Hello,

We clear farmland of anti-personnel mines. Tall growth hides tripwires, and cutting it by hand is our most dangerous job. Please design a radio-controlled chain flail: a small self-propelled machine that cuts the growth and beats the soil ahead of our deminers. The operator stands behind cover and needs a picture from the machine. We want 20 a year.

The beaten strip must be at least 1.3 m wide and 80 mm deep. The smallest mine here is 75 mm across, and none may slip between the chains. Whatever carries the machine must stay inside that strip. The flail must follow humps and hollows of 200 mm. Our soil work calls for 110 N m at the flail's shaft. It should travel at 1.5 km/h or more between lanes and climb 10 degrees in loosened soil.

Our trailer takes 700 kg on a bed 2.1 m wide and 3.5 m long. Field sites have petrol and 48 V chargers, nothing else. One filling should last an hour's flailing. Expect dry chaff, dust, rain and hot summers.

If the radio link drops or someone presses a stop button, everything must stop, even if a processor has hung. We must be able to tow out a dead machine. Mines will damage it, so a field workshop must be able to mend it.

We can spend about 25,000 euros to build each one. The maker is a steel fabrication shop with some machining. It can't pay for dies or moulds, and two people do the assembly.

Regards,
Head of field operations

## Design

**What the ground asks**

I budget 530 kg. The parts add up to about 607 kg, or 5.95 kN, and I use that for loads. A 10 degree slope takes 5.95 × sin 10° = 1.0 kN before the soil's own drag.

At 840 rpm, 110 N m is 9.7 kW. Each chain weighs about 0.47 kg without its end link, with its middle 0.26 m out, so it pulls 0.47 × 0.26 × 88² = 0.95 kN. The hardest push comes when the machine drives a skid into a stump.

**Wheels, not tracks**

Tracks would need bought belts, rollers and idlers, and one cut belt leaves the machine turning on the spot. I choose four driven cage wheels, 744 mm over the grousers. Each has its own chain, so a side that loses one wheel still drives on the other. They are rolled and bent flat bar on a laser-cut spider, which serves the price and can be mended with a welder.

**Petrol for the flail, battery for travel**

An electric flail would use 9.7 kWh in an hour. At 10 kg per kWh that is 97 kg of battery, against 31 kg of engine. A hydraulic drive at about 75 % would leave 8.3 kW of an 11 kW engine, or 94 N m. That is too little.

So the engine drives mechanically. A belt from 90 to 216 mm and a chain from 14 to 25 teeth bring 3600 rpm down to 840. The engine's 29 N m becomes 124 N m, or about 118 after losses. A 15-tooth sprocket would leave 110, and a hot summer would pull that below the need. I estimate 15.7 kW for four XPA ribs, 1.4 times the engine's power. Three would leave 1.07, too little for shock. An electromagnetic clutch-brake lets go without current.

Travel is electric, because each side needs its own speed for skid steering. A 48 V pack of 50 Ah matches the chargers.

**A head that floats**

With a flail fixed to the hull, the rotor would rise 2485/1100 times as far as the front wheels. A 48 mm bump would lift the chains out of their 107 mm depth. I hang the rotor on two 890 mm arms that swing from −15 to +20 degrees, which gives 230 mm down and 304 mm up. Skids of 60.3 mm tube set the depth.

The cross shaft lies on the arms' pivot line, so lifting changes neither the belt's length nor the chain's.

I estimate the head's weight at 492 N m about the pivot. Two springs of 2.5 N/mm, stretched 212 mm, pull 0.53 kN each at a 0.26 m lever and carry 280 N m of it. The actuator gives 6 kN × 0.112 m = 670 N m at its worst angle, enough without the springs. It pulls through a 110 mm slot, and the horn moves only 87 mm over the whole range, so the head can always ride up freely.

**Rotor and chains**

The 24 chains stand 65 mm apart on three slow helices, so their pulls largely cancel. Even a link standing edge-on, 8 mm wide, leaves a gap of only 57 mm. If one chain is lost at mid-span, 0.95 kN × 1.6 m / 4 = 0.38 kN m bends the 60.3 × 5 tube to about 34 MPa, before notches. I estimate the first critical speed at about 1700 rpm. The chains strike forward, so most stones fly away from the hull.

**Getting torque to the wheels**

Each side has a 1.5 kW motor (4.8 N m at 3000 rpm), an 80:1 worm reducer and chains from 13 to 35 teeth. At 59 % the worm gives its rated 225 N m, and the wheels get 585 N m a side. The current limit allows 820 N m. Rated pull is 2 × 585 / 0.372 = 3.1 kN and peak pull is 4.4 kN.

If one wheel takes the whole 820 N m, its chain pulls 820 / 0.106 = 7.7 kN, against a breaking load of 28.9 kN. With half the machine's weight and 2.2 kN of pull on that wheel, the 40 mm C45 axle sees 3.7 kN × 168 mm = 0.62 kN m at its outer bearing. That is 100 MPa in bending and 65 MPa in torsion. In a skid turn, 1.5 kN sideways at the tread can add 0.56 kN m. Both together bend it to about 190 MPa; its fatigue life at the bearing's seat has to be worked out before release. Two flanged bearings, one on each wall of the chain case, keep this load out of the reducer.

**Where armour pays**

Only the sloped shield is wear plate: 4 mm, 450 HB. Making the side plates and belly 6 mm instead of 2.5 mm would add about 115 kg and pass the trailer's 700 kg, and it costs more. I accept a light hull that is mended after a blast.

**Made by a fabrication shop**

At 20 a year, plates are laser-cut and folded, tubes sawn and round pieces turned. Nothing needs a mould or a die of its own, but the skids' 95 mm bends in 60.3 mm tube take a mandrel bender; a shop that has one must be found. Tabs on the shield's ribs stand in slots, and pips on the chain lugs stand in drilled holes, so the parts place themselves for welding. The wear plate's lip is folded over a 14 mm inside radius. Bearings, sprockets, reducers, engine and actuator are catalogue parts.

**Heat, chaff, cables and stopping**

A firewall separates the engine from batteries and controls. The petrol tank stands in the engine's intake duct, in outside air, and its hose leaves above the fuel. Vent slots are 3 mm wide. The rear lid closes on a gasket over an upstand, and a filter fan blows through the bay.

Leads cross the firewall in grommets, and those that leave the control tray end in keyed plugs or ring terminals. The stop has two channels outside the processor, each with one contact of the tail's button and one receiver relay. Either channel drops the travel supply and the clutch, stops the engine and sets the brakes.

**Assembly and service**

The weldments are painted first. Then come axles, gearmotors and travel chains, the yoke with its pivots and actuator, and the left arm, cross shaft, rotor and right arm. Engine, batteries, controls, mast and lids follow, then shield, springs, wheels and flail chains.

Axles slide to tighten their chains, and jack screws tighten the arm chain and the belt. With its five bolts out, a wheel turns free on its hub for towing.

**Check against the brief**

The model that follows has none of the changes asked for below; those to skids, wheels, arms and sprocket, the axles' fatigue sum and the test of towing hold up its release.

- Strip width: met, 1.5 m.
- Depth: met in geometry, 107 mm below the soles. Forward speed at full depth is to be tested; I expect about 0.3 km/h.
- 75 mm mine: met while the chains fly straight, with a largest gap of 57 mm. Chains knocked aside are to be tested.
- Carried inside the strip: missed by the skids, which run outside it and may set off a mine. They must move in behind the rotor, onto beaten soil. About 0.4 m behind its axis, where such a tube clears the chains by some 30 mm, they move the rotor 890/490 = 1.8 times as far as themselves, so they need a powered height adjustment to hold the depth; that and how far they sink have to be tested. The wheels stay inside by 1 mm a side, and only when driving straight with the end chains' links flat; edge-on links leave them 8.5 mm outside. They must be narrower by that and by the drift that a steering test shows, and will sink deeper.
- Humps and hollows of 200 mm: missed. The arms' travel covers them only with the hull level. Whether the skids climb a steep hump is to be tested. Once the front wheels have risen about 100 mm, the arms reach their lower stop and depth is lost. The arms must reach 200 × 2485/1100 = 452 mm each way, about 30 degrees, which needs a reshaped shield, a yoke that clears the belt, and a longer actuator stroke and slot.
- 110 N m: to be tested. With 15 teeth on the cross shaft the sum gives about 110 N m after losses, with no reserve for a hot or worn engine. Its 14 teeth give 110 × 15/14 = 118 N m, at 840 rpm. Air at 40 °C is thinner than at 20 °C, which leaves 118 × 293/313 = 110 N m and nothing for wear. So a worn engine will fall short in such heat; whether a new one holds 110 N m there has to be tested. The cross shaft must get 13 teeth, on a hub under 48 mm: 118 × 14/13 = 127 N m at 780 rpm, or 119 in that heat.
- Travel speed: met, 1.95 km/h.
- 10 degree climb: to be tested. 2.1 kN is left for soil drag.
- Mass: met by sum, 607 kg, though 77 kg over my own budget.
- Trailer bed: met, 1.86 × 2.98 m.
- 48 V charging: met for chargers of less than 15 A, the rating of the socket's fuse; what the field sites' chargers give must be asked.
- One hour per filling: to be tested. 6.5 litres at about 5.2 l/h gives 1.25 hours. The 2.4 kWh pack must last as long, which needs the same test.
- Picture for the operator: a camera on the mast; its radio range is to be tested.
- Cutting tall growth, chaff, stopping, weather and blast damage: to be tested.
- Towing: to be tested. There are recovery eyes, but the wheels run free only once someone has taken out twenty bolts. Nobody may kneel there on uncleared ground, beaten or not. So my operating instructions have the crew hook a winch rope to the eyes before each run and keep it taut, clear of the rear wheels; it drags the machine back on locked wheels. Its pull has to be tested.
- Repair: welded plate and catalogue parts serve it; to be tested.
- 25,000 euros: not costed; parts and hours have to be priced. Flat-bar wheels, plain hull plate, catalogue drives and the absence of tooling serve it.
- Assembly by two people: not shown. Their hours, and a hoist for the heavy groups, have to be planned.

One more weak spot: a stone under a wheel's edge hoop may stress it to about 260 MPa, which needs a test.

design.py (build123d, millimetres) builds the pieces and their assembly, and ends with product, the parts list, where each made piece names the folder of its shop programs. Its other words: bodies: what moves as one, the first standing still; joins: how the copies of a body hold; joints: a tree, each at 0 in the pose drawn; stops: copies that meet at the end of a range; loops: pins that close a linkage; couples: gears, screws, belts and cables; rolls: how it runs on the floor; springs: their two ends; cables: drawn only; order: each copy with the way it comes from, and how far; show: about six seconds of the product at work; along: threaded on before the wire is fixed; digs: goes into the ground; yearly: how many are made in a year; spec: the ratings, loads, sizes and flows of such a product; drives: what moves each axis; tools: tool points with their payload. Part 1 of 5:

FILE: design.py
"""Remote-controlled chain flail for mined ground: four cage wheels, a sloped shield and a floating head on two arms.

x runs across, the machine faces -y, and the rotor's axis lies at y = 0. Left is -x.
"""
import functools
from math import acos, asin, atan2, cos, degrees, hypot, pi, radians, sin, sqrt, tan

from build123d import *


# ---------------------------------------------------------------- axes
SIDES = (-1, 1)
HEAD_Z = 330  # rotor and arm pivot, skids down
PIVOT_Y = 890
LIFT_RANGE = (-15, 20)  # the rotor follows the ground 230 down and 304 up
AXLE_Y = (1385, 2485)
HOOP_R, HOOP_W, HOOP_T, MIDDLE_HOOP_T = 347, 30, 8, 3
GROUSER_H, GROUSER_T, GROUSER_V, GROUSERS = 25, 5, 50, 18
AXLE_Z = HOOP_R + GROUSER_H
WHEEL_X, WHEEL_W = 635, 250

# ---------------------------------------------------------------- shield
SHIELD_W, LIP_W, SHIELD_T, SHIELD_BEND_R = 1590, 908, 4, 14
CREASE = Vector(829, 483)  # y, z on the outer face
UPPER_L, UPPER_SLOPE = 655, 37
LOWER_L, LOWER_SLOPE = 230, 61
LIP_L, LIP_SLOPE = 45, 115
RIB_T, RIB_DEPTH, RIB_L, RIB_FOOT_Z = 4, 55, 630, 640
RIB_TAB_L, RIB_TAB_H, RIB_HOLE = 40, 3, 13.5
WING_RIB_AT, WING_RIB_L = 130, 320
STRIP_W, STRIP_T, LONG_STRIP, SHORT_STRIP = 20, 4, 105, 68
UPPER_STRIP_AT, LOWER_STRIP_AT, WING_STRIP_X = 315, 88, 623
STAPLE_X, STAPLE_AT, STAPLE_D, STAPLE_R, STAPLE_LEG, STAPLE_UP = 348, 638, 8, 12.5, 20, 13
CUT_PLAY = 0.4  # of a cut hole or slot over what is welded in it
STAPLE_HOLE = STAPLE_D + CUT_PLAY
TIE_D, TIE_P, TIE_W = 7, 32, 25  # wire, pitch and width of the short chains
SHIELD_LINKS, KEEPER_LINKS = 10, 3
ANCHOR_AT, ANCHOR_T, ANCHOR_X, ANCHOR_RISE = 575, 10, 828, 12
EYE_BOLT_L, EYE_BOLT_OUT = 100, 62
SPRING_OD, SPRING_WIRE, SPRING_COILS, SPRING_FREE = 46, 6, 80, 565
SPRING_EYE_Y, SPRING_EYE_H, SPRING_EYE_T, EYE_HOLE = 540, 24, 8, 12

# ---------------------------------------------------------------- hull
HULL_X, HULL_T, SIDE_T = 444, 2.5, 2.5  # inner face of a side plate; belly and side plates
HULL_OUT = HULL_X + SIDE_T
WIDE_WASHER_D, WIDE_WASHER_T = 30, 2.5  # ISO 7093 M10
RIB_X = HULL_OUT + WIDE_WASHER_T  # the shield's ribs stand clear of the hull, and are packed to it with washers
BELLY_Z, DECK_Z, TAIL_Y, TAIL_SLOPE, HULL_LAND = 190, 700, 2780, 40, 5
FLOOR_Z = BELLY_Z + HULL_T
NOSE = (746, 254)
CHEEK_T, CHEEK_WINDOW = 8, ((130, 66, 40), (205, 62, 24))  # doubles each side plate round the arm's pivot
NOSE_GAP = 10  # from the shield's outer face to the side plates
WALL_X, WALL_T, WALL_Z, WALL_LOW, WALL_FOOT_Y, WALL_END = 354, 4, 550, 450, 1255, 105  # inner wall of each chain case
FLOOR_RIB_Y, FLOOR_RIB_H, FLOOR_RIB_T = 1440, 60, 4  # carries the front of the engine rails
FIREWALL_Y, FIREWALL_T, LOOM_Z = 1797, 1, 640  # between the engine and the batteries
LOOM = {"pickup": (-320, LOOM_Z), "clutch": (-200, LOOM_Z), "earth": (-77, 300), "starter": (-37, 403), "engine": (50, LOOM_Z),
        "lift": (320, LOOM_Z), "angle": (355, LOOM_Z)}  # x and z of the firewall's grommets
GROMMET_HOLE, GROMMET_BORE = 20, 15
DUCT_X, DUCT_W, DUCT_DEPTH, DUCT_T, DUCT_MOUTH = 104, 320, 200, 1, 170  # outside air for the engine's fan and carburettor, which first cools the tank
HATCH_W, HATCH_H, HATCH_R, HATCH_RIM = 140, 150, 12, 22
HATCH_BAR_W, HATCH_BAR_T = 16, 6  # stiffens each upright edge of a hatch, and takes its screws
FAN_X, FAN_Z, FAN_HOLE, FAN_SCREWS = -310, 520, 124, 138  # it blows filtered air through the rear bay
ANGLE_W, ANGLE_T, RAIL_HOLE = 30, 3, 17  # deck rails and tray bearers
RAIL_Y, LID_NOSE_Y = 1350, 1135
LID_T, LID_LIP, LID_BEND_R = 2, 18, 3
VENT_L, VENT_W, VENT_PITCH, VENT_COUNT = 60, 3, (64, 5), (6, 20)  # one bank of slots is 21,000 mm2
VENT_HOOD_W, VENT_HOOD_L, VENT_HOOD_H, VENT_HOOD_T, SCREEN_IN, SCREEN_SILL = 400, 220, 125, 1.5, 50, 17  # the screen stands back under its hood's roof
VENT_HOODS = ((230, 1670, 0), (-330, 1580, 90))  # x, y and turn: the intake faces the rear, the outlet the left
LEDGE_W, LEDGE_T, COAMING_H, COAMING_T, COAMING_R = 50, 2, 12, 3, 15  # a closed frame with an upstand runs round the rear bay's opening
GASKET_W, GASKET_T, GASKET_SQUEEZE, PAN_RIM, PAN_LIP, LID_BOSS_D, LID_BOSS_OUT = 10, 5, 1.5, 26, 12, 12, 14  # the rear lid is a pan that covers it
FRONT_LID_SCREWS = (1385, 1750)
BEAM_W, BEAM_H, BEAM_T, BEAM_R, MAST_HEAD_T = 60, 40, 2, 5, 3  # mast beam and mast head
TOW_Z, TOW_T = 420, 12
STOP_X, ISOLATOR_X, SOCKET_X, SWITCH_Z, SWITCH_HOLE = 150, -150, 0, 620, 22.3

# ---------------------------------------------------------------- mast
MAST_Y, MAST_Z, MAST_HEAD_L = 2425, 1420, 130
FRONT_LEG, REAR_LEG, LEG_T, LEG_R = 40, 30, 2, 4
REAR_LEG_TOP_X = 43
FRONT_FOOT_Y, REAR_FOOT_Y, FOOT_L, FOOT_W, FOOT_T, FOOT_HOLES = 1820, 2646, 108, 56, 6, 84
REAR_FOOT_X = HULL_OUT + RAIL_HOLE
CAMERA_X, CAMERA_W, RECEIVER_X, RECEIVER_W = 0, 36, 46, 24
HOOD_T, HOOD_OUT, HOOD_SCREW_X, LEG_STUD_AT = 2, 30, 45, 55
FOOT_CABLE_HOLE, LEAD_HOLE, LEAD_SLEEVE_D, LEAD_SLEEVE_L = 26, 8, 7.6, 6

# ---------------------------------------------------------------- wheels and travel drive
SPIDER_T, SPOKE_W, SPOKES, SPIDER_D, BRACES, BRACE_W, BRACE_T, BRACE_FOOT_R = 5, 26, 6, 160, 6, 22, 6, 72
SPIDER_RIM = 25  # makes a T-section with the middle hoop
HUB_D, HUB_BOSS, HUB_L, HUB_FLANGE, HUB_JOURNAL, HUB_PCD, HUB_BOLTS = 140, 60, 60, 12, 31, 114.3, 5
WHEEL_BUSH_D, WHEEL_BUSH_L, WHEEL_BOSS_D, WHEEL_BOSS_L = 65, 30, 76, 30.5  # with its five bolts out, a wheel runs free on its hub, for towing
AXLE_D, AXLE_IN, AXLE_HOLE, SLIP = 40, 300, 90, 0.02  # the sprockets' bushes are tightened through the hole
AXLE_SLIDE, NUT_PLATE_T, NUT_PLATE_EYE = (-2, 24), 10, 14  # each axle slides away from the reducer to tighten its own chain: 3 % of wear, or more than a pair of links
TAPER, HUB_DRAW = 1 / 10, 2
HUB_X = WHEEL_X - SPIDER_T / 2 + HUB_JOURNAL - HUB_L
AXLE_L, TAPER_D = HUB_X + HUB_L - HUB_DRAW - AXLE_IN, AXLE_D - TAPER * HUB_L / 2
# pitch, roller, pin, width inside, width over all, plate height, tooth width
TRAVEL_CHAIN = (19.05, 12.07, 5.7, 11.7, 19.4, 16, 11.1)  # ISO 606 12B-1
ARM_CHAIN = (15.875, 10.16, 5.1, 9.5, 21, 15, 8.7)  # 530 with O-rings
CHAIN_LINKS, PINION_TEETH, SPROCKET_TEETH, WORM_RATIO = 84, 13, 35, 80
CASE_X, CHAIN_SHIFT = (HULL_X + WALL_X + WALL_T) / 2, 14
PINION_R, SPROCKET_R = (TRAVEL_CHAIN[0] / 2 / sin(pi / n) for n in (PINION_TEETH, SPROCKET_TEETH))
GEAR_Y, GEAR_REACH = sum(AXLE_Y) / 2, (AXLE_Y[1] - AXLE_Y[0]) / 2
CHAIN_C = GEAR_REACH
for _ in range(8):  # the distance at which the links close round both sprockets
    CHAIN_LEAN = asin((PINION_R - SPROCKET_R) / CHAIN_C)
    CHAIN_C = (CHAIN_LINKS - PINION_TEETH * (0.5 + CHAIN_LEAN / pi) - SPROCKET_TEETH * (0.5 - CHAIN_LEAN / pi)) * TRAVEL_CHAIN[0] / 2 / cos(CHAIN_LEAN)
GEAR_Z = AXLE_Z + sqrt(CHAIN_C**2 - GEAR_REACH**2)
GEAR_HALF, GEAR_PCD, GEAR_SHAFT, GEAR_SHOULDER, WORM_DROP = 70, 130, 35, 42, 90  # size 090 worm reducer
GEAR_PLATE_W, GEAR_PLATE_H, GEAR_PLATE_T = 150, 190, 6  # doubles the inner wall under it
BRIDGE_Z, BRIDGE_T = (GEAR_Z - 100, GEAR_Z + 74), 3  # two bridges tie each inner wall to its side plate there
HATCH_Z = sum(BRIDGE_Z) / 2
WALL_TOP = HATCH_Z + GEAR_PLATE_H / 2 + HULL_LAND
GEAR_X = WALL_X - GEAR_PLATE_T - GEAR_HALF
MOTOR_AT, MOTOR_L, MOTOR_D, BRAKE_L, TERMINAL_BOX = 130, 200, 110, 50, (45, 56, 18)  # the box's place along the motor, its side and height

# ---------------------------------------------------------------- arms and pivot
ARM_X, ARM_W, ARM_R = 812, 94, 87.5  # inner face, width, half the depth
ARM_INNER_T, BAND_T, ARM_T, ARM_SEAM_Y, ARM_SEAM = 4, 2.5, 2, 620, 1
ARM_MID, ARM_OUT = ARM_X + ARM_W / 2, ARM_X + ARM_W
COVER_REACH, COVER_STUD_R, ARM_OPENING, TENSION_TRAVEL = 95, 78, 138, 24
SKID_D, SKID_T, SKID_BEND_R = 60.3, 2.9, 95
SKID_TOE_Y, SKID_HEEL_Y, SKID_LEAN, SKID_RISE, SKID_ELBOW_Z, SKID_ELBOW, SKID_HEEL_L = -50, 255, 8, 30, 340, 68, 120
SKID_SOLE = 6  # the sole rises toward the toe, so that it climbs a step
PAD_W, PAD_T, PAD_R, PAD_TOP, PAD_SPAN = 76, 3, 20, 145, 100  # doubles the arm's nose under the skid; angles about the rotor
KEEPER_Y, KEEPER_INSET, KEEPER_UP = 770, 14, 1.1
BRACKET_Y, BRACKET_T, BRACKET_W, BRACKET_H, GUSSET_L = 630, 8, 45, 148, 85
JACK_X, JACK_RISE, JACK_L, EAR_Y, EAR_T, EAR_W, EAR_H = 778, 15, 130, 730, 12, 40, 50
FLANGE_R, FLANGE_T, FLANGE_NOSE, FLANGE_NOSE_H = 82, 10, 168, 120
EAR_HOLE = ARM_X - FLANGE_T - JACK_X
CLAMP_T = 10  # the tapped plate inside each arm
TUBE_D, TUBE_T, TUBE_END = 88.9, 3.2, 808
JOURNAL_D, JOURNAL_BORE, JOURNAL_PCD, JOURNAL_SCREWS, JOURNAL_COLLAR, JOURNAL_SPIGOT = 70, 40, 55, 6, 15, 20
JOURNAL_HOLLOW, JOURNAL_END, DOWEL_D, DOWEL_L, DOWELS = 56, 45, 8, 24, 3
BUSH_D, BUSH_FLANGE_D, BUSH_FLANGE, RUN, PRESS = 80, 94, 5, 0.3, 0.09
SHIM_T, END_PLAY = 2.5, 0.3  # shims of 0.5 to 5 take up the weldments' scatter
SLEEVE_X, SLEEVE_L, SLEEVE_D, SLEEVE_FLANGE_D, SLEEVE_FLANGE, SLEEVE_BOLT_R, NIPPLE_AT = 435, 70, 96, 144, 8, 60, 45
LEVER_X, LEVER_T, LEVER_R = 353, 10, 75
LEVER_WINDOWS = ((115, 42, 33), (185, 50, 20)), ((92, 53, 24), (185, 55, 16))
BAR_W, BAR_H, BAR_T, BAR_CORNER, BAR_R, BAR_ANGLE, BAR_RIM = 80, 30, 3, 5, 280, 48, 8  # the yoke's flat box swings between the belt and the shield
JOURNAL_X = LEVER_X + LEVER_T / 2
COLLAR_X = SLEEVE_X + SLEEVE_L + BUSH_FLANGE + END_PLAY + SHIM_T
TUBE_X = COLLAR_X + JOURNAL_COLLAR
HORN_R, HORN_ANGLE, HORN_EYE, LIFT_PIN, PIN_PLAY = 160, 72, 18, 12, 0.3
FLOAT, LINK_T, LINK_W, LINK_NECK, BOSS_D, BOSS_L, BOSS_GRIP = 110, 8, 44, 206, 28, 35, 25  # the slot is longer than the horn's whole swing; at full stroke the boss stays clear of the yoke
LIFT_X, LIFT_FOOT = JOURNAL_X + LEVER_T / 2, Vector(1640, 535)
LIFT_ROD, LIFT_STROKE, LIFT_FORK, ROD_THREAD, BOSS_AT = 284, 110, 32, 34, 10
LIFT_SHORT = LIFT_ROD + BOSS_AT + BOSS_L + LINK_NECK + FLOAT
BUFFER_X, BUFFER_D, BUFFER_H, BUFFER_STUD, STOP_W, STOP_T = 320, 50, 30, 28, 56, 12
UP_STOP_AT, DOWN_STOP_AT = 12, 125  # behind the lift bar's middle; up the shield

# ---------------------------------------------------------------- rotor and its drive
ROTOR_D, ROTOR_T, ROTOR_L = 60.3, 5, 1524
STATIONS, STATION_PITCH, ROWS, ROW_TWIST = 24, 65, 3, 15  # three slow helices, 120 degrees apart; the chains sweep the wheels' whole track
# Degrees off its helix: this cancels the chains' pull on the bearings, their rocking couple, and the tube's bowing as a whole
LUG_TRIM = (-10, 13, -12, -7, 12, -12, 8, 7, -11, 11, 0, -12, -1, -6, -11, 11, -9, -9, 12, -11, 7, 12, -13, 10)
LUG_R, LUG_T, LUG_GAP, LUG_RIM, LUG_FOOT, LUG_PLAY = 51, 6, 11, 9, 20, 0.5
LUG_PIP, PIP_HOLE = 4, 7.5  # a pip on each lug stands in a hole of the tube
# Flung out, the chains reach 437 from the axis: 107 under the skids' soles. At rest their last links trail on the ground.
FLAIL_D, FLAIL_P, FLAIL_W, FLAIL_LINKS, TAIL_LINKS, END_LINK_P, END_LINK_W, FLAIL_BOLT = 8, 24, 27, 9, 5, 50, 33, 12
FLAIL_BUSH_D, FLAIL_BUSH_T, FLAIL_BUSH_L, HORN_BUSH_L = 16, 1.8, 18, 11  # it slides through one lug, the bolt clamps it to the other, and the end link wears on it
STUB_D, STUB_PLUG, SHAFT_D = 40, 50, 30
ROUND_FLANGE_D, ROUND_FLANGE_T, ROUND_PCD, ROUND_SPIGOT, ROUND_HEIGHT = 145, 11, 120, 100, 41.2  # UCFC208
# side, boss, bolt spacing, bolt hole, flange, housing height, ball centre, bore, ring outside, ring start, ring length, grub screw, its place
UCF208 = (130, 100, 102, 16, 16, 36, 21, 40, 52, 2, 49.2, 8, 43)
UCF206 = (108, 80, 83, 12, 14, 31, 18, 30, 40, 2.1, 38.1, 6, 35.5)
AXLE_BOLTS, SHAFT_BOLTS, SHAFT_BEARING_H = UCF208[2], UCF206[2], UCF206[9] + UCF206[10]
SHAFT_TEETH, ROTOR_TEETH, ARM_LINKS, SHAFT_SEAT, ROTOR_SEAT, ARM_HUB = 14, 25, 132, 34, 50, 52  # the chain in the left arm
SHAFT_END_D, RING_GAP = 25, 2
ARM_HUB_OUT = ARM_X + ARM_INNER_T + SHAFT_BEARING_H + RING_GAP + SHAFT_SEAT
ARM_CHAIN_X = ARM_HUB_OUT - ARM_CHAIN[6] / 2
XPA = (12.7, 10, 2.8, 15)  # top width, depth, pitch line below the top, rib spacing; ISO 4184
BIG_PULLEY, CLUTCH_PULLEY, BELT_RIBS, GROOVE_EDGE = 216, 90, 4, 10  # SPA grooves to ISO 4183
BIG_PULLEY_W = (BELT_RIBS - 1) * XPA[3] + 2 * GROOVE_EDGE
BIG_PULLEY_L, RIM_AT = 53, 18  # its hub; its rim stands inward, so that the belt runs clear of the lift's stop and the front axle
BIG_PULLEY_X = LEVER_X - LEVER_T / 2 - SHAFT_BEARING_H - RING_GAP
BELT_X = BIG_PULLEY_X - RIM_AT - BIG_PULLEY_W / 2
SHAFT_OUT, SHAFT_IN = ARM_HUB_OUT - 1, BIG_PULLEY_X - BIG_PULLEY_L + 1
PICKUP_R, PICKUP_ANGLE = 78, 0
ENGINE_X, ENGINE_Y, CRANK_H, CRANK_D, CRANK_L, CRANK_KEY = -182, 1612, 133.5, 25.4, 88.5, 6.35  # keyed shaft 1 x 3-31/64 inch
ENGINE_FEET_X, ENGINE_FEET_Y, ENGINE_FOOT_T, CLUTCH_PCD = (-50, -153), (-88, 108), 18, 165  # in the engine's own frame
TAILPIPE, TAILPIPE_D, SNOUT_Y, SNOUT_Z, SNOUT_D = (-62, 170), 32, 92, 362, 60  # in the engine's own frame
INLET_L, SNOUT_L = 20, 53  # the engine starts electrically, and has a flat screen in place of a recoil starter
TAILPIPE_TOP, TAILPIPE_THREAD, ARRESTER_D, ARRESTER_L = 510, 20, 50, 155
BED_W, BED_H, BED_T, BED_TRAVEL, SOCKET_SLOT = 50, 25, 4, 40, 26
ENGINE_Z, ENGINE_FOOT_RIM, BELT_JACK_L, BELT_JACK_RISE = FLOOR_Z + BED_H, 15, 80, 11
BED_Y, BED_L = (FLOOR_RIB_Y + FLOOR_RIB_T + FIREWALL_Y) / 2, FIREWALL_Y - FLOOR_RIB_Y - FLOOR_RIB_T
ENGINE_BOLTS = [(ENGINE_X - x, ENGINE_Y - y) for x in ENGINE_FEET_X for y in ENGINE_FEET_Y]
BELT_JACK_X = ENGINE_BOLTS[0][0]

# ---------------------------------------------------------------- supply and controls
# Pack and starter battery lie in the tail, against the head's weight. Sizes: between the cradle's lips, under the strap, height.
PACK, PACK_AT, PACK_POSTS = (250, 440, 220), (-68, 2580), ((95, 190), (95, -190))
STARTER_BATTERY, STARTER_AT, STARTER_POSTS = (181, 77, 167), (274, 2642), ((-72, 20), (72, 20))
TANK, TANK_AT, TANK_LIP = (150, 170, 300), (223, 1580), 80  # in the air duct, out of the engine's hot air
FILLER_AT, FILLER_D, FILLER_HOLE, FILLER_TOP = (42, -55), 50, 58, DECK_Z + 16  # it is filled and vented above the lid
FUEL_TAP = (-58, -55, TANK[2] + 12)
CRADLE_T, CRADLE_LIP, CRADLE_RIM, STRAP_T, STRAP_W, STRAP_FOOT, STRAP_STUD = 2, 25, 30, 3, 25, 40, 26
HOSE_Y, HOSE_Z = TANK_AT[1] + FUEL_TAP[1], FLOOR_Z + CRADLE_T + FUEL_TAP[2]  # the fuel hose leaves the duct here
BEARER_Y, BEARER_Z, BRACKET_L, MOUNT_X, MOUNT_H = (2060, 2405), 545, 88, 310, 20  # two short brackets in front, a bearer behind
TRAY_W, TRAY_L, TRAY_T, TRAY_LIP, TRAY_Y, TRAY_HOLE = 660, 382, 3, 18, 2234, 70
TRAY_Z = BEARER_Z + MOUNT_H + TRAY_T
CONTROLLER, CONTROL_BOX, RELAY_BOX, RESISTOR = (170, 100, 55), (160, 120, 52), (150, 70, 40), (50, 16, 16)
CONTACTOR, CONVERTER, LIFT_DRIVER = (60, 50, 60), (75, 70, 32), (80, 60, 30)
EAR_OUT, UNIT_EAR_T = 8, 3  # fixing ears of the bought units
UNITS = {  # size; x, y and turn on the tray
    "Motor controller-1": (CONTROLLER, -248, 2290, 90), "Motor controller-2": (CONTROLLER, 248, 2290, 90),
    "Control box-1": (CONTROL_BOX, 0, 2110, 0), "Relay box-1": (RELAY_BOX, 0, 2280, 0),
    "Contactor-1": (CONTACTOR, 0, 2392, 0), "Precharge resistor-1": (RESISTOR, 0, 2335, 0),
    "Converter-1": (CONVERTER, -155, 2130, 90), "Lift driver-1": (LIFT_DRIVER, 155, 2130, 90)}
BOARD_L, BOARD_W, BOARD_T, BOARD_HOLES, BOARD_Z, BOX_WALL, ENTRY_Z = 130, 90, 1.6, (120, 80), 10, 3, 36
PLUG_Y, SOCKET_SPREAD = 34, 1.25  # the box's sockets stand wider apart than the board's plugs
PLUGS = {"left drive": (-42, -1), "pickup": (-21, -1), "mast": (0, -1), "angle": (21, -1), "right drive": (42, -1),
         "supply": (-42, 1), "relays": (-12, 1), "stop": (17, 1), "lift": (42, 1)}  # place along the board, and its edge
RELAY_SOCKETS = {"left brake": (-60, -15), "clutch": (-30, -15), "board": (0, -15), "engine": (30, -15), "right brake": (60, -15), "fan": (-60, 18)}
M12, M12_POWER, M23 = (12, 14.5, 40), (12, 18, 40), (23, 26, 60)  # thread, diameter and length of the cables' plugs

# ---------------------------------------------------------------- standard parts
HEX = {4: (7, 2.8, 3.2), 6: (10, 4, 5.2), 8: (13, 5.3, 6.8), 10: (16, 6.4, 8.4), 12: (18, 7.5, 10.8), 14: (21, 8.8, 12.8), 16: (24, 10, 14.8)}  # across flats, head, nut
WELD_NUT = {6: (11, 5, 8, 0.75), 10: (17, 8, 12.5, 1.15)}  # DIN 929: across flats, height, hole, collar
NUT_HOLE, WASHER_T = {d: nut[2] for d, nut in WELD_NUT.items()}, {10: 2, 12: 2.5}
PITCH = {3: 0.5, 4: 0.7, 6: 1, 8: 1.25, 10: 1.5, 12: 1.75, 14: 2, 16: 2}
CLEAR = {3: 3.4, 4: 4.5, 6: 6.6, 8: 9, 10: 11, 12: 13.5, 14: 15.5, 16: 17.5}
TAP_DRILL = {3: 2.5, 4: 3.3, 6: 5, 8: 6.8, 10: 8.5, 12: 10.2, 14: 12, 16: 14}
KEYS = {CRANK_D: (CRANK_KEY, CRANK_KEY, 3.6, 2.9), 25: (8, 7, 4, 3.3), 30: (8, 7, 4, 3.3), 35: (10, 8, 5, 3.3), TAPER_D: (10, 8, 5, 3.3), 40: (12, 8, 5, 3.3)}  # DIN 6885: width, height, depth in shaft and hub
HUB_KEY, SPROCKET_KEY, SHAFT_KEY, ROTOR_KEY, BIG_PULLEY_KEY, PINION_KEY, CLUTCH_KEY = 45, 56, 28, 45, 40, 56, 40
TAP_DEPTH, DRILL_DEPTH, LEAD_IN, STUD_HOLE, CLINCH_HOLE = 26, 33, 1, 9.5, 5.4
COUNTERSINK = 18  # ISO 10642 M8
EDGE_BREAK = 0.4  # on cut edges that a hand meets; left out of the solids
WELD_PLAY = 0.3  # a side, between a spigot and the raw tube that is welded on it
BASE = (Align.CENTER, Align.CENTER, Align.MIN)
TOP = (Align.CENTER, Align.CENTER, Align.MAX)


# ================================================================ places
def polar(r, angle):
    return Vector(r * cos(radians(angle)), r * sin(radians(angle)))


def square(spacing):
    return [(a * spacing / 2, b * spacing / 2) for a in SIDES for b in SIDES]


def ring(r, count, start=0):
    return [(p.X, p.Y) for p in (polar(r, start + 360 * k / count) for k in range(count))]


def upper(along, depth=0):
    """y, z of a point on the shield's upper panel: so far up from the crease, so deep under its face."""
    return CREASE + polar(along, UPPER_SLOPE) + polar(depth, UPPER_SLOPE - 90)


def lower(along, depth=0):
    return CREASE - polar(along, LOWER_SLOPE) + polar(depth, LOWER_SLOPE - 90)


def knee(depth):
    return upper(depth * tan(radians(LOWER_SLOPE - UPPER_SLOPE) / 2), depth)


def upper_at(z, depth):
    return upper((z - upper(0, depth).Y) / sin(radians(UPPER_SLOPE)), depth)


def space(x, p):
    return Vector(x, p.X, p.Y)


def facing(side, x, y=0, z=0):
    """A frame whose z points across the machine to that side, and whose y points up."""
    return Plane((x, y, z), x_dir=(0, side, 0), z_dir=(side, 0, 0)).location


def out(side, x, y=0, z=0):
    return facing(side, side * x, y, z)


def inward(side, x, y=0, z=0):
    return facing(-side, side * x, y, z)


def slab(side, x, thick, y=0, z=0):
    """For a plate drawn in y and z, whose inner face lies x from the middle."""
    return facing(1, x if side > 0 else -x - thick, y, z)


def on_shield(x, p, slope):
    """A frame on the shield's face: x across, y up the slope."""
    return Location(space(x, p), (slope, 0, 0))


def aimed(start, end, x_dir=(1, 0, 0)):
    way = (Vector(end) - Vector(start)).normalized()
    return Plane(start, x_dir=Vector(x_dir) - way * way.dot(Vector(x_dir)), z_dir=way).location


ALONG_Y = Rot(0, 0, 90)  # folded pieces have their section in x and z
FLIP = Rot(180, 0, 0)
SHIELD_BOLTS = [lower(175, 33), upper(220, 33), Vector(1285, 668)]
PIVOT = Vector(PIVOT_Y, HEAD_Z)
BAR_AT, HORN_AT = polar(BAR_R, BAR_ANGLE), polar(HORN_R, HORN_ANGLE)


def swung(p, lift):
    """Where a point of the arms, given in y and z, stands at this lift."""
    return PIVOT + (p - PIVOT).rotate(Axis.Z, -lift)


# The lift bar meets two rubber buffers at the top of the range; two more, on the levers, meet the shield at its bottom.
UP_STOP_WAY, BAR_TILT = Vector(0, 1), LIFT_RANGE[1]
UP_STOP = swung(PIVOT + BAR_AT, LIFT_RANGE[1]) + (UP_STOP_AT, -BAR_H / 2 - BUFFER_H)
DOWN_STOP_WAY = polar(1, UPPER_SLOPE + LIFT_RANGE[0] + 90)
DOWN_STOP = swung(upper(DOWN_STOP_AT, SHIELD_T + BUFFER_H), -LIFT_RANGE[0])
LIFT_WAY = (PIVOT + HORN_AT - LIFT_FOOT).normalized()
LIFT_OUT = (PIVOT + HORN_AT - LIFT_FOOT).length - LIFT_SHORT
SPRING_TOP = upper(ANCHOR_AT - EYE_BOLT_OUT, -ANCHOR_RISE)
SPRING_LOW = Vector(SPRING_EYE_Y, HEAD_Z + ARM_R + SPRING_EYE_H)
HOOK_IN = 1.3  # a hook's wire lies this far off the middle of its eye
SPRING_L = (space(ANCHOR_X, SPRING_TOP) - space(ARM_MID, SPRING_LOW)).length - 2 * HOOK_IN
FRONT_LEG_ENDS = Vector(0, FRONT_FOOT_Y, DECK_Z + FOOT_T), Vector(0, MAST_Y, MAST_Z)
REAR_LEG_ENDS = {s: (Vector(s * REAR_FOOT_X, REAR_FOOT_Y, DECK_Z + FOOT_T), Vector(s * REAR_LEG_TOP_X, MAST_Y, MAST_Z)) for s in SIDES}


def leg_cut(ends):
    """Length of a mast leg, and the mitre that makes both its ends level."""
    run = ends[1] - ends[0]
    return run.length, degrees(acos(run.Z / run.length))


def flail_station(k):
    """x of a station, and the directions in y and z of its lugs and of its end link, which lies over the tube where it can't hang free."""
    turn = (120 * (k % ROWS) + 52.5 - ROW_TWIST * (k // ROWS) + LUG_TRIM[k] + 180) % 360 - 180  # from the top, rearward
    reach, clear = END_LINK_P - FLAIL_BUSH_D / 2 - FLAIL_D / 2, ROTOR_D / 2 + 0.8
    over_tube = degrees(asin((clear + END_LINK_W / 2) / LUG_R)) - abs(turn)
    past_tube = degrees(asin(min(max(clear + FLAIL_W / 2 - LUG_R * sin(radians(abs(turn))), 0) / reach, 1)))
    swing = max(over_tube, past_tube, 0) if abs(turn) < 90 else 0
    return (k - (STATIONS - 1) / 2) * STATION_PITCH, 90 - turn, -90 + (swing if turn > 0 else -swing)


def flail_pivots(k):
    """The middle of a station's bolt, and of the chain's first wire in the end link."""
    x, lug, link = flail_station(k)
    bolt = Vector(0, HEAD_Z) + polar(LUG_R, lug)
    return space(x, bolt), space(x, bolt + polar(END_LINK_P - FLAIL_BUSH_D / 2 - FLAIL_D / 2 - 0.04, link))


def flail_tail(k):
    """The middle of the wire on which a chain's last links hang, and how far they trail to clear the ground."""
    wire = flail_pivots(k)[1] - Vector(0, 0, FLAIL_LINKS * (FLAIL_P - 0.02) + FLAIL_D + 0.02)
    reach = TAIL_LINKS * FLAIL_P + (FLAIL_D - FLAIL_W) / 2
    return wire, degrees(acos(min((wire.Z - FLAIL_W / 2 - 1) / reach, 1)))


# ================================================================ sketches and features
def folded(path, t, r):
    """Section of a folded sheet: path is its middle line, r the inside radius of each bend."""
    points = [Vector(p) for p in path]
    ways = [(b - a).normalized() for a, b in zip(points, points[1:])]
    left = [Vector(-w.Y, w.X) for w in ways]
    shifts = [left[0], *((a + b) / (1 + a.dot(b)) for a, b in zip(left, left[1:])), left[-1]]
    with BuildSketch() as section:
        with BuildLine():
            Polyline(*(p - s * t / 2 for p, s in zip(points, shifts)), *[p + s * t / 2 for p, s in zip(points, shifts)][::-1], close=True)
        make_face()
        for p, s, a, b in zip(points[1:], shifts[1:], ways, ways[1:]):
            inside = 1 if a.cross(b).Z > 0 else -1
            for side, radius in ((inside, r), (-inside, r + t)):
                fillet(section.vertices().sort_by_distance(p + s * side * t / 2)[0], radius)
    return Plane.XZ * section.sketch


def wrapped(*circles):
    """The outline that a string takes round circles (centre, radius), given anticlockwise."""
    touches = []
    for (p, r), (q, s) in zip(circles, (*circles[1:], circles[0])):
        run = Vector(q) - Vector(p)
        touches.append(degrees(atan2(run.Y, run.X) - acos((r - s) / run.length)))
    with BuildSketch() as outline:
        with BuildLine():
            for k, (p, r) in enumerate(circles):
                q, s = circles[(k + 1) % len(circles)]
                CenterArc(p, r, touches[k - 1], (touches[k] - touches[k - 1]) % 360)
                Line(Vector(p) + polar(r, touches[k]), Vector(q) + polar(s, touches[k]))
        make_face()
    return outline.sketch


def window(ends):
    """A lightening hole; each end is given by its distance and angle from the pivot, and its radius."""
    return wrapped(*((polar(far, angle), r) for far, angle, r in ends))


def outline(*points):
    with BuildSketch() as shape:
        with BuildLine():
            Polyline(*points, close=True)
        make_face()
    return shape.sketch


def section(*points):
    """Half of a turned piece's section, as (radius, z)."""
    return Plane.XZ * outline(*points)


def holes(points, d):
    with Locations(*points):
        Circle(d / 2, mode=Mode.SUBTRACT)


def vents():
    """A bank of slots that lie along x, narrow enough to keep chaff out."""
    with BuildSketch() as bank:
        with GridLocations(*VENT_PITCH, *VENT_COUNT):
            SlotOverall(VENT_L, VENT_W)
    return bank.sketch


def blind_thread(d):
    """Section of a tapped blind hole that goes down from z = 0."""
    r = TAP_DRILL[d] / 2
    return section((0, 0), (d / 2, 0), (d / 2, -TAP_DEPTH), (r, -TAP_DEPTH), (r, -DRILL_DEPTH), (0, -DRILL_DEPTH - r * tan(radians(20))))


def keyseat(d, z, length):
    """Outline of a keyseat, on its floor, in a shaft along z; it opens to +y."""
    with BuildSketch() as seat:
        SlotOverall(length, KEYS[d][0])
    return Plane((0, d / 2 - KEYS[d][2], z), x_dir=(0, 0, 1), z_dir=(0, 1, 0)) * seat.sketch


def keyway(d):
    with BuildSketch() as slot:
        Rectangle(KEYS[d][0], d / 2 + KEYS[d][3], align=(Align.CENTER, Align.MIN))
    return slot.sketch


def keyed_bore(d):
    with BuildSketch() as bore:
        Circle(d / 2)
        add(keyway(d))
    return bore.sketch


def box_section(w, h, wall, r):
    with BuildSketch() as tube:
        RectangleRounded(w, h, r)
        RectangleRounded(w - 2 * wall, h - 2 * wall, r - wall, mode=Mode.SUBTRACT)
    return tube.sketch


def angle_section():
    return outline((0, 0), (ANGLE_W, 0), (ANGLE_W, ANGLE_T), (ANGLE_T, ANGLE_T), (ANGLE_T, ANGLE_W), (0, ANGLE_W))


def plain_tube(d, wall, length):
    with BuildPart() as tube:
        with BuildSketch():
            Circle(d / 2)
            Circle(d / 2 - wall, mode=Mode.SUBTRACT)
        extrude(amount=length)
    return tube.part


# ================================================================ hull
BELLY_PATH = [NOSE, (PIVOT_Y, BELLY_Z + HULL_T / 2), (TAIL_Y - HULL_T / 2 - TAIL_SLOPE, BELLY_Z + HULL_T / 2),
              (TAIL_Y - HULL_T / 2, BELLY_Z + HULL_T / 2 + TAIL_SLOPE), (TAIL_Y - HULL_T / 2, DECK_Z - LEDGE_T)]
HULL_BEND_R = 6
DRAIN_X = 30  # the middle row lies beside the engine's rails
DRAIN_D, DRAINS = 10, [(y, x) for y in (960, 1775, 2150) for x in (-CASE_X, DRAIN_X, CASE_X)]
DUCT_DRAIN_D, DUCT_DRAINS = 16, [(ENGINE_Y + s * (DUCT_W / 2 - 20), DUCT_X + 20) for s in SIDES]  # beside the tank's cradle
HATCH_BAR_AT, HATCH_PITCH = (HATCH_W + HATCH_RIM) / 2, HATCH_H / 2 - HATCH_R
HATCH_SCREWS = [(s * HATCH_BAR_AT, k * HATCH_PITCH) for s in SIDES for k in (-1, 0, 1)]


def make_belly_plate():
    with BuildPart() as belly:
        extrude(folded(BELLY_PATH, HULL_T, HULL_BEND_R), amount=HULL_X, both=True)
        with Locations(*[(y, -x, BELLY_Z) for y, x in DRAINS]):
            Cylinder(DRAIN_D / 2, 4 * HULL_T, mode=Mode.SUBTRACT)
        with Locations(*[(y, -x, BELLY_Z) for y, x in DUCT_DRAINS]):
            Cylinder(DUCT_DRAIN_D / 2, 4 * HULL_T, mode=Mode.SUBTRACT)
        with Locations(*[(TAIL_Y, -x, SWITCH_Z) for x in (STOP_X, ISOLATOR_X, SOCKET_X)]):
            Cylinder(SWITCH_HOLE / 2, 4 * HULL_T, rotation=(0, 90, 0), mode=Mode.SUBTRACT)
        with BuildSketch(Plane.XY.offset(BELLY_Z)):  # a socket reaches the engine's bolts from below
            with Locations(*[(y, -x) for x, y in ENGINE_BOLTS]):
                SlotCenterToCenter(BED_TRAVEL, SOCKET_SLOT)
        extrude(amount=HULL_T, mode=Mode.SUBTRACT)
        with BuildSketch(Plane.YZ.offset(TAIL_Y)):  # for the fan
            with Locations((-FAN_X, FAN_Z)):
                RectangleRounded(FAN_HOLE, FAN_HOLE, 3)
                with Locations(*square(FAN_SCREWS)):
                    Circle(CLEAR[4] / 2)
        extrude(amount=-HULL_T, mode=Mode.SUBTRACT)
    return belly.part


AXLE_TRAVEL = AXLE_SLIDE[1] - AXLE_SLIDE[0]


def axle_openings():
    """Holes and slots for two sliding UCF208"""
    with BuildSketch() as openings:
        with Locations(*[(y + run * sum(AXLE_SLIDE) / 2, AXLE_Z) for run, y in zip(SIDES, AXLE_Y)]):
            Circle(AXLE_HOLE / 2)
            with Locations(*square(AXLE_BOLTS)):
                SlotCenterToCenter(AXLE_TRAVEL, CLEAR[14])
    return openings.sketch


def make_side_plate():
    low, rear = BELLY_Z - HULL_LAND, TAIL_Y + HULL_LAND
    with BuildPart() as plate:
        with BuildSketch():
            add(outline(lower(LOWER_L - 10, NOSE_GAP), (NOSE[0] - HULL_LAND, NOSE[1] - HULL_LAND), (PIVOT_Y, low), (rear - TAIL_SLOPE - HULL_LAND, low),
                        (rear, low + TAIL_SLOPE + HULL_LAND), (rear, DECK_Z), upper_at(DECK_Z, NOSE_GAP), knee(NOSE_GAP)))
            holes(SHIELD_BOLTS[:2], CLEAR[10])
            holes(SHIELD_BOLTS[2:], NUT_HOLE[10])
            with Locations(PIVOT):
                Circle(SLEEVE_D / 2 + 0.2, mode=Mode.SUBTRACT)
                holes(ring(SLEEVE_BOLT_R, 4, 45), CLEAR[8])
            add(axle_openings(), mode=Mode.SUBTRACT)
            with Locations((GEAR_Y, HATCH_Z)):  # hatch of the chain case
                RectangleRounded(HATCH_W, HATCH_H, HATCH_R, mode=Mode.SUBTRACT)
                holes(HATCH_SCREWS, CLEAR[6])
        extrude(amount=SIDE_T)
    return plate.part


def make_pivot_cheek():
    start, end = Vector(BELLY_PATH[0]), Vector(BELLY_PATH[1])
    way, inset = (end - start).normalized(), NOSE_GAP + 2
    face = way.rotate(Axis.Z, 90) * HULL_T / 2
    with BuildPart() as cheek:
        with BuildSketch():
            add(outline(start + face + way * 8, end + face - way * 10, (PIVOT_Y + 10, FLOOR_Z), (PIVOT_Y + 70, FLOOR_Z), upper(245, 58), upper(245, inset), knee(inset), lower(195, inset)))
            holes(SHIELD_BOLTS[:2], 10)
            add(Pos(PIVOT) * window(CHEEK_WINDOW), mode=Mode.SUBTRACT)
            with Locations(PIVOT):
                Circle(SLEEVE_D / 2 + 0.2, mode=Mode.SUBTRACT)
                holes(ring(SLEEVE_BOLT_R, 4, 45), 8)
        extrude(amount=CHEEK_T)
    return cheek.part


GEAR_BOLTS = ring(GEAR_PCD / 2, 4, 45)
KEEL = [UP_STOP - UP_STOP_WAY * STOP_T + UP_STOP_WAY.rotate(Axis.Z, -90) * s * (STOP_W / 2 + 2) for s in SIDES]  # the wall's edge under the stop bridge
WALL_WINDOWS = ((1635, 270, 160), (GEAR_Y, 200, 135), (2225, 310, 275))  # y, length and height


def make_inner_wall():
    rear = AXLE_Y[1] + WALL_END
    with BuildPart() as wall:
        with BuildSketch() as shape:
            add(outline((WALL_FOOT_Y, FLOOR_Z), (rear, FLOOR_Z), (rear, WALL_LOW), (AXLE_Y[1], WALL_LOW), (BEARER_Y[1] + ANGLE_W, WALL_Z), (GEAR_Y + 115, WALL_Z), (GEAR_Y + 82, WALL_TOP),
                        (GEAR_Y - 82, WALL_TOP), (GEAR_Y - 115, WALL_Z), (LIFT_FOOT.X + 110, WALL_Z), (LIFT_FOOT.X - 15, WALL_LOW), (WALL_FOOT_Y + 40, WALL_LOW), *KEEL[::-1]))
            fillet(shape.vertices().filter_by_position(Axis.Y, WALL_LOW - 1, WALL_Z + 1), 19)
            add(axle_openings(), mode=Mode.SUBTRACT)
            with Locations((GEAR_Y, GEAR_Z)):  # size 090 reducer
                Circle(GEAR_SHOULDER / 2 + 3, mode=Mode.SUBTRACT)
                holes(GEAR_BOLTS, CLEAR[10])
            for y, length, height in WALL_WINDOWS:
                with Locations((y, FLOOR_Z + 35 + height / 2)):
                    RectangleRounded(length, height, 35, mode=Mode.SUBTRACT)
        extrude(amount=WALL_T)
    return wall.part


def make_nut_plate():
    """Hangs over the axle behind the wall and takes a UCF208's four bolts; its ears cover the wall's slots"""
    with BuildPart() as plate:
        with BuildSketch():
            with Locations(*square(AXLE_BOLTS)):
                Circle(NUT_PLATE_EYE)
            with GridLocations(AXLE_BOLTS + AXLE_TRAVEL, AXLE_BOLTS, 2, 2):
                SlotCenterToCenter(AXLE_TRAVEL, CLEAR[14] + 2)
            with GridLocations(AXLE_BOLTS, 0, 2, 1):
                Rectangle(NUT_PLATE_T, AXLE_BOLTS)
            with Locations((0, AXLE_BOLTS / 2)):
                Rectangle(AXLE_BOLTS, NUT_PLATE_T)
            holes(square(AXLE_BOLTS), 14)
        extrude(amount=NUT_PLATE_T)
    return plate.part


CASE_W = HULL_X - WALL_X - WALL_T


def make_case_bridge():
    with BuildPart() as bridge:
        with BuildSketch():
            Rectangle(CASE_W, GEAR_PLATE_W, align=(Align.MIN, Align.CENTER))
        extrude(amount=BRIDGE_T)
    return bridge.part


def make_reducer_plate():
    with BuildPart() as plate:
        with BuildSketch():
            with Locations((0, HATCH_Z - GEAR_Z)):
                RectangleRounded(GEAR_PLATE_W, GEAR_PLATE_H, 20)
            Circle(GEAR_PCD / 2 - 20, mode=Mode.SUBTRACT)
            holes(GEAR_BOLTS, CLEAR[10])  # size 090 reducer
        extrude(amount=GEAR_PLATE_T)
    return plate.part


def make_floor_rib():
    with BuildPart() as rib:
        with BuildSketch():
            Rectangle(2 * WALL_X, FLOOR_RIB_H, align=(Align.CENTER, Align.MIN))
            holes([(-BELT_JACK_X, BED_H + BELT_JACK_RISE)], NUT_HOLE[10])
        extrude(amount=FLOOR_RIB_T)
    return rib.part


def chain_plane(side, run):
    """x of the chain to the front (-1) or rear (1) axle."""
    return side * CASE_X - run * CHAIN_SHIFT

CHAIN_SLOT_W, CHAIN_SLOT_H, CHAIN_SLOT_Z = 30, 64, (415, 532)


def make_firewall():
    with BuildPart() as wall:
        with BuildSketch():
            with Locations((0, FLOOR_Z)):
                Rectangle(2 * HULL_X, DECK_Z - BEAM_H - FLOOR_Z, align=(Align.CENTER, Align.MIN))
            for s in SIDES:
                with Locations((s * (WALL_X + (WALL_T + CUT_PLAY) / 2), WALL_Z + CUT_PLAY)):  # drops over the inner walls, and spaces them
                    Rectangle(WALL_T + CUT_PLAY, DECK_Z, align=(Align.CENTER, Align.MAX), mode=Mode.SUBTRACT)
                with Locations(*[(-chain_plane(s, -1), z) for z in CHAIN_SLOT_Z]):  # the fan's air leaves along the front chains, and keeps fumes back
                    RectangleRounded(CHAIN_SLOT_W, CHAIN_SLOT_H, 4, mode=Mode.SUBTRACT)
            holes([(-x, z) for x, z in LOOM.values()], GROMMET_HOLE)
        extrude(amount=FIREWALL_T)
    return wall.part


def make_hatch_bar():
    with BuildPart() as bar:
        with BuildSketch():
            Rectangle(HATCH_BAR_W, HATCH_H)
            with GridLocations(0, HATCH_PITCH, 1, 3):
                Circle(3, mode=Mode.SUBTRACT)
        extrude(amount=HATCH_BAR_T)
    return bar.part


def make_hatch_cover():
    with BuildPart() as cover:
        with BuildSketch():
            RectangleRounded(HATCH_W + 2 * HATCH_RIM, HATCH_H + HATCH_RIM, HATCH_R)
            holes(HATCH_SCREWS, CLEAR[6])
        extrude(amount=SIDE_T)
    return cover.part


def rail_holes(side):
    return [y - RAIL_Y if side > 0 else TAIL_Y - y for y in FRONT_LID_SCREWS]


def drilled_angle(length, places, d=NUT_HOLE[6]):
    with BuildPart() as angle:
        extrude(angle_section(), amount=length, dir=(0, 0, 1))
        with Locations(*[(RAIL_HOLE, 0, z) for z in places]):
            Cylinder(d / 2, 4 * ANGLE_T, rotation=(90, 0, 0), mode=Mode.SUBTRACT)
    return angle.part


def make_left_deck_rail():
    return drilled_angle(TAIL_Y - RAIL_Y, rail_holes(-1))


def make_right_deck_rail():
    return drilled_angle(TAIL_Y - RAIL_Y, rail_holes(1))


BEARER_HOLES = (WALL_X - MOUNT_X, WALL_X + MOUNT_X)


def make_tray_bearer():
    return drilled_angle(2 * WALL_X, BEARER_HOLES, CLEAR[6])


def make_tray_bracket():
    return drilled_angle(BRACKET_L, BEARER_HOLES[:1], CLEAR[6])


LEDGE_Y = (FRONT_FOOT_Y + BEAM_W / 2 - BEAM_R + sqrt(LEDGE_T * (2 * BEAM_R - LEDGE_T)), TAIL_Y + HULL_LAND)  # from the mast beam's corner to the tail
BAY_Y, BAY_W, BAY_L = sum(LEDGE_Y) / 2, 2 * (HULL_X - LEDGE_W), LEDGE_Y[1] - LEDGE_Y[0] - 2 * LEDGE_W
SEAL_W, SEAL_L, PAN_Z = BAY_W + COAMING_T, BAY_L + COAMING_T, COAMING_H + GASKET_T - GASKET_SQUEEZE  # the coaming's middle line; the lid's height over the deck
PAN_W, PAN_L = SEAL_W + 2 * PAN_RIM, SEAL_L + 2 * PAN_RIM
REAR_LID_SCREWS = [place for s in SIDES for k in (-0.42, -0.14, 0.14, 0.42) for place in ((s * (SEAL_W / 2 + LID_BOSS_OUT), round(k * SEAL_L)), (round(k * SEAL_W), s * (SEAL_L / 2 + LID_BOSS_OUT)))]


def make_lid_ledge():
    with BuildPart() as ledge:
        with BuildSketch():
            Rectangle(LEDGE_W, BAY_L - 2 * COAMING_R + COAMING_T)
        extrude(amount=LEDGE_T)
    return ledge.part


def make_cross_ledge():  # the opening's edge lies on y = 0, and its two round corners belong to this piece
    r = COAMING_R - COAMING_T / 2
    with BuildPart() as ledge:
        with BuildSketch():
            with Locations((0, -r)):
                Rectangle(2 * HULL_X, LEDGE_W + r, align=(Align.CENTER, Align.MIN))
                SlotOverall(BAY_W, 2 * r, mode=Mode.SUBTRACT)
        extrude(amount=LEDGE_T)
    return ledge.part


def seal_ring(width, height):
    with BuildPart() as frame:
        extrude(box_section(SEAL_W + width, SEAL_L + width, width, COAMING_R + width / 2), amount=height)
    return frame.part


def make_coaming():  # seal-welded all round
    return seal_ring(COAMING_T, COAMING_H)


def make_lid_gasket():  # drawn at its free thickness
    return seal_ring(GASKET_W, GASKET_T)


def make_lid_boss():  # tapped M6; it stands outside the seal, and limits the gasket's squeeze
    return plain_tube(LID_BOSS_D, (LID_BOSS_D - 6) / 2, PAN_Z)


def make_mast_beam():
    with BuildPart() as beam:
        extrude(box_section(BEAM_W, BEAM_H, BEAM_T, BEAM_R), amount=HULL_X, both=True)
        Cylinder(GROMMET_HOLE / 2, 2 * BEAM_H, rotation=(90, 0, 0), mode=Mode.SUBTRACT)  # the mast's lead and its plug pass a grommet in each wall
    return beam.part


def make_recovery_eye():
    with BuildPart() as eye:
        with BuildSketch():
            with Locations((45, 0)):
                Circle(40)
                Rectangle(45, 80, align=(Align.MAX, Align.CENTER))
                Circle(20, mode=Mode.SUBTRACT)
        extrude(amount=TOW_T)
    return eye.part


def channel(width, height, t):
    """Middle line of a channel whose web's outer face lies on z = 0; a negative height folds the legs down."""
    web = t / 2 if height > 0 else -t / 2
    return [(t / 2 - width / 2, height), (t / 2 - width / 2, web), (width / 2 - t / 2, web), (width / 2 - t / 2, height)]


BED_PATH = channel(BED_W, -BED_H, BED_T)


def make_engine_rail():
    with BuildPart() as rail:
        extrude(folded(BED_PATH, BED_T, BED_T), amount=BED_L / 2, both=True)
        with BuildSketch():  # the engine slides back to tighten its belt
            with Locations(*[(0, ENGINE_Y - y - BED_Y) for y in ENGINE_FEET_Y]):
                SlotCenterToCenter(BED_TRAVEL, CLEAR[10], rotation=90)
        extrude(amount=-BED_T, mode=Mode.SUBTRACT)
    return rail.part


DUCT_H, DUCT_PATH = DECK_Z - 3 - FLOOR_Z, channel(DUCT_W, DUCT_DEPTH, DUCT_T)


def make_air_duct():
    with BuildPart() as duct:
        extrude(folded(DUCT_PATH, DUCT_T, 2 * DUCT_T), amount=DUCT_H / 2, both=True)
        for y, z, d in ((0, CRANK_H, DUCT_MOUTH), (SNOUT_Y, SNOUT_Z, SNOUT_D), (ENGINE_Y - HOSE_Y, HOSE_Z - ENGINE_Z, GROMMET_HOLE)):  # for the fan's inlet, the air cleaner's and the fuel hose
            with Locations((-y, ENGINE_Z + z - FLOOR_Z - DUCT_H / 2)):
                Cylinder(d / 2, 4 * DUCT_T, mode=Mode.SUBTRACT)
    return duct.part


def make_duct_back():
    with BuildPart() as back:
        with BuildSketch():
            Rectangle(DUCT_W - 2 * DUCT_T, DUCT_H, align=(Align.CENTER, Align.MIN))
        extrude(amount=DUCT_T)
    return back.part


def cradle_path(load):
    return channel(load[0] + 2 * CRADLE_T + 1, TANK_LIP if load is TANK else CRADLE_LIP, CRADLE_T)


def cradle(load):
    with BuildPart() as tray:
        extrude(folded(cradle_path(load), CRADLE_T, CRADLE_T), amount=load[1] / 2 + STRAP_FOOT, both=True)
    return tray.part


def strap_path(load):
    leg, foot, top = load[1] / 2 + 0.5 + STRAP_T / 2, load[1] / 2 + STRAP_FOOT, load[2] + STRAP_T / 2
    return [(-foot, STRAP_T / 2), (-leg, STRAP_T / 2), (-leg, top), (leg, top), (leg, STRAP_T / 2), (foot, STRAP_T / 2)]


def strap(load):
    with BuildPart() as band:
        extrude(folded(strap_path(load), STRAP_T, STRAP_T), amount=STRAP_W / 2, both=True)
        with GridLocations(load[1] + 2 * STRAP_STUD, 0, 2, 1):
            Cylinder(STUD_HOLE / 2, 4 * STRAP_T, mode=Mode.SUBTRACT)
    return band.part


def make_pack_cradle():  # the pack stands on its rim
    with BuildPart() as tray:
        add(cradle(PACK))
        with BuildSketch():
            RectangleRounded(PACK[0] - 2 * CRADLE_RIM, PACK[1] - 2 * CRADLE_RIM, CRADLE_RIM / 2)
        extrude(amount=CRADLE_T, mode=Mode.SUBTRACT)
    return tray.part


def make_starter_cradle():
    return cradle(STARTER_BATTERY)


def make_tank_cradle():
    return cradle(TANK)


def make_tank_strap():
    return strap(TANK)


def make_pack_strap():
    return strap(PACK)


def make_starter_strap():
    return strap(STARTER_BATTERY)


LID_ENDS = LID_NOSE_Y + LID_T / 2, FRONT_FOOT_Y - BEAM_W / 2 - 2 - LID_T / 2
FRONT_LID = [(LID_ENDS[0], -LID_LIP), (LID_ENDS[0], LID_T / 2), (LID_ENDS[1], LID_T / 2), (LID_ENDS[1], -LID_LIP)]
LID_HALF = HULL_OUT + ANGLE_W
NOTCH_L = 6
FILLER = Vector(TANK_AT) + FILLER_AT
LID_WINDOW_L, LID_WINDOW_Y = 140, -34  # under each hood, well behind its screen
LID_WINDOWS = ((DUCT_X + DUCT_DEPTH / 2 - VENT_HOODS[0][0], DUCT_DEPTH - 10), (0, 300))  # place and width across the hood
LID_VENT = (-48, LID_NOSE_Y + 80)  # a second outlet, under the shield


def make_front_lid():
    with BuildPart() as lid:
        extrude(folded(FRONT_LID, LID_T, LID_BEND_R), amount=LID_HALF, both=True)
        with BuildSketch(Plane.XY.offset(LID_T)):  # the lips drop between the side plates
            for y, length in zip(LID_ENDS, (RAIL_Y - LID_NOSE_Y, NOTCH_L)):
                with Locations(*[(y, s * LID_HALF) for s in SIDES]):
                    Rectangle(2 * length, 2 * (LID_HALF - HULL_X + 1))
        extrude(amount=-2 * LID_LIP, mode=Mode.SUBTRACT)
        with BuildSketch(Plane.XY.rotated((0, 0, -90))):
            with Locations(*[(s * REAR_FOOT_X, y) for y in FRONT_LID_SCREWS for s in SIDES]):
                Circle(CLEAR[6] / 2)
            with Locations((ENGINE_X - TAILPIPE[0], ENGINE_Y - TAILPIPE[1])):
                SlotCenterToCenter(BED_TRAVEL, TAILPIPE_D + 12, rotation=90)
            with Locations(FILLER):
                Circle(FILLER_HOLE / 2)
            for (x, y, turn), (across_hood, width) in zip(VENT_HOODS, LID_WINDOWS):
                with Locations(Location((x, y), turn) * Pos(across_hood, LID_WINDOW_Y)):
                    RectangleRounded(width, LID_WINDOW_L, 10)
            add(Pos(*LID_VENT) * vents())
        extrude(amount=LID_T, mode=Mode.SUBTRACT)
    return lid.part


VENT_HOOD_PATH = channel(VENT_HOOD_W, -VENT_HOOD_H, VENT_HOOD_T)


def make_vent_hood():  # its mouth faces +y
    with BuildPart() as hood:
        extrude(folded(VENT_HOOD_PATH, VENT_HOOD_T, LID_BEND_R), amount=VENT_HOOD_L / 2, both=True)
    return hood.part


def make_hood_back():
    with BuildPart() as back:
        with BuildSketch() as shape:
            Rectangle(VENT_HOOD_W - 2 * VENT_HOOD_T, VENT_HOOD_H - VENT_HOOD_T, align=(Align.CENTER, Align.MIN))
            fillet(shape.vertices().group_by(Axis.Y)[-1], LID_BEND_R + 0.5)
        extrude(amount=VENT_HOOD_T)
    return back.part


def make_vent_screen():
    blank = make_hood_back()
    with BuildPart() as screen:
        add(blank)
        extrude(Pos(0, SCREEN_SILL + VENT_PITCH[1] * VENT_COUNT[1] / 2) * vents(), amount=VENT_HOOD_T, mode=Mode.SUBTRACT)
    return screen.part


PAN_CORNER = LID_BEND_R + LID_T + 1  # the notch between two lips


def make_rear_lid():  # it is raised 13 and slid out to the rear, with the mast standing
    with BuildPart() as lid:
        for span, run, turn in ((PAN_W, PAN_L, 0), (PAN_L, PAN_W, 90)):
            lips = folded(channel(span, -PAN_LIP - LID_T, LID_T), LID_T, LID_BEND_R)
            extrude(Location((0, 0, LID_T), (0, 0, turn)) * lips, amount=run / 2 - PAN_CORNER, both=True)
        with Locations(*REAR_LID_SCREWS):
            Cylinder(CLEAR[6] / 2, 4 * LID_T, mode=Mode.SUBTRACT)
    return lid.part


TRAY_PATH = channel(TRAY_L, -TRAY_LIP, TRAY_T)


def unit_place(name):
    size, x, y, turn = UNITS[name]
    return Location((x, y, TRAY_Z), (0, 0, turn))


UNIT_SCREWS = [(unit_place(name) * Pos(s * (unit[0][0] / 2 + EAR_OUT), 0)).position for name, unit in UNITS.items() for s in SIDES]


def make_control_tray():
    with BuildPart() as tray:
        extrude(folded(TRAY_PATH, TRAY_T, TRAY_T), amount=TRAY_W / 2, both=True)
        with BuildSketch():
            with Locations(*[(y - TRAY_Y, s * MOUNT_X) for y in BEARER_Y for s in SIDES]):
                Circle(CLEAR[6] / 2)
            with Locations(*[(p.Y - TRAY_Y, -p.X) for p in UNIT_SCREWS]):
                Circle(CLINCH_HOLE / 2)
            with Locations(*[(GEAR_Y + MOTOR_AT + TERMINAL_BOX[0] - TRAY_Y, s * (GEAR_X - 6)) for s in SIDES]):  # over the motors' plugs
                RectangleRounded(TRAY_HOLE - 6, TRAY_HOLE, 10)
        extrude(amount=-TRAY_T, mode=Mode.SUBTRACT)
    return tray.part


def make_control_board():
    with BuildPart() as board:
        with BuildSketch():
            Rectangle(BOARD_L, BOARD_W)
            with GridLocations(*BOARD_HOLES, 2, 2):
                Circle(1.6, mode=Mode.SUBTRACT)
        extrude(amount=BOARD_T)
    return board.part


# ================================================================ mast
def mast_leg(size, ends):
    length, mitre = leg_cut(ends)
    with BuildPart() as leg:
        extrude(Pos(0, 0, -size) * box_section(size, size, LEG_T, LEG_R), amount=length + 2 * size)
        for z, keep in ((0, Keep.TOP), (length, Keep.BOTTOM)):
            split(bisect_by=Plane((0, 0, z), z_dir=(-sin(radians(mitre)), 0, cos(radians(mitre)))), keep=keep)
    return leg.part


def make_front_mast_leg():
    return mast_leg(FRONT_LEG, FRONT_LEG_ENDS)


def make_rear_mast_leg():
    return mast_leg(REAR_LEG, REAR_LEG_ENDS[1])


MAST_SCREWS = [(CAMERA_X + s * (CAMERA_W / 2 + 5), 0) for s in SIDES] + [(RECEIVER_X + s * 7, -11.5) for s in SIDES]  # x and height on the head's front
MAST_LEADS = [(CAMERA_X, 0), (RECEIVER_X, 4)]
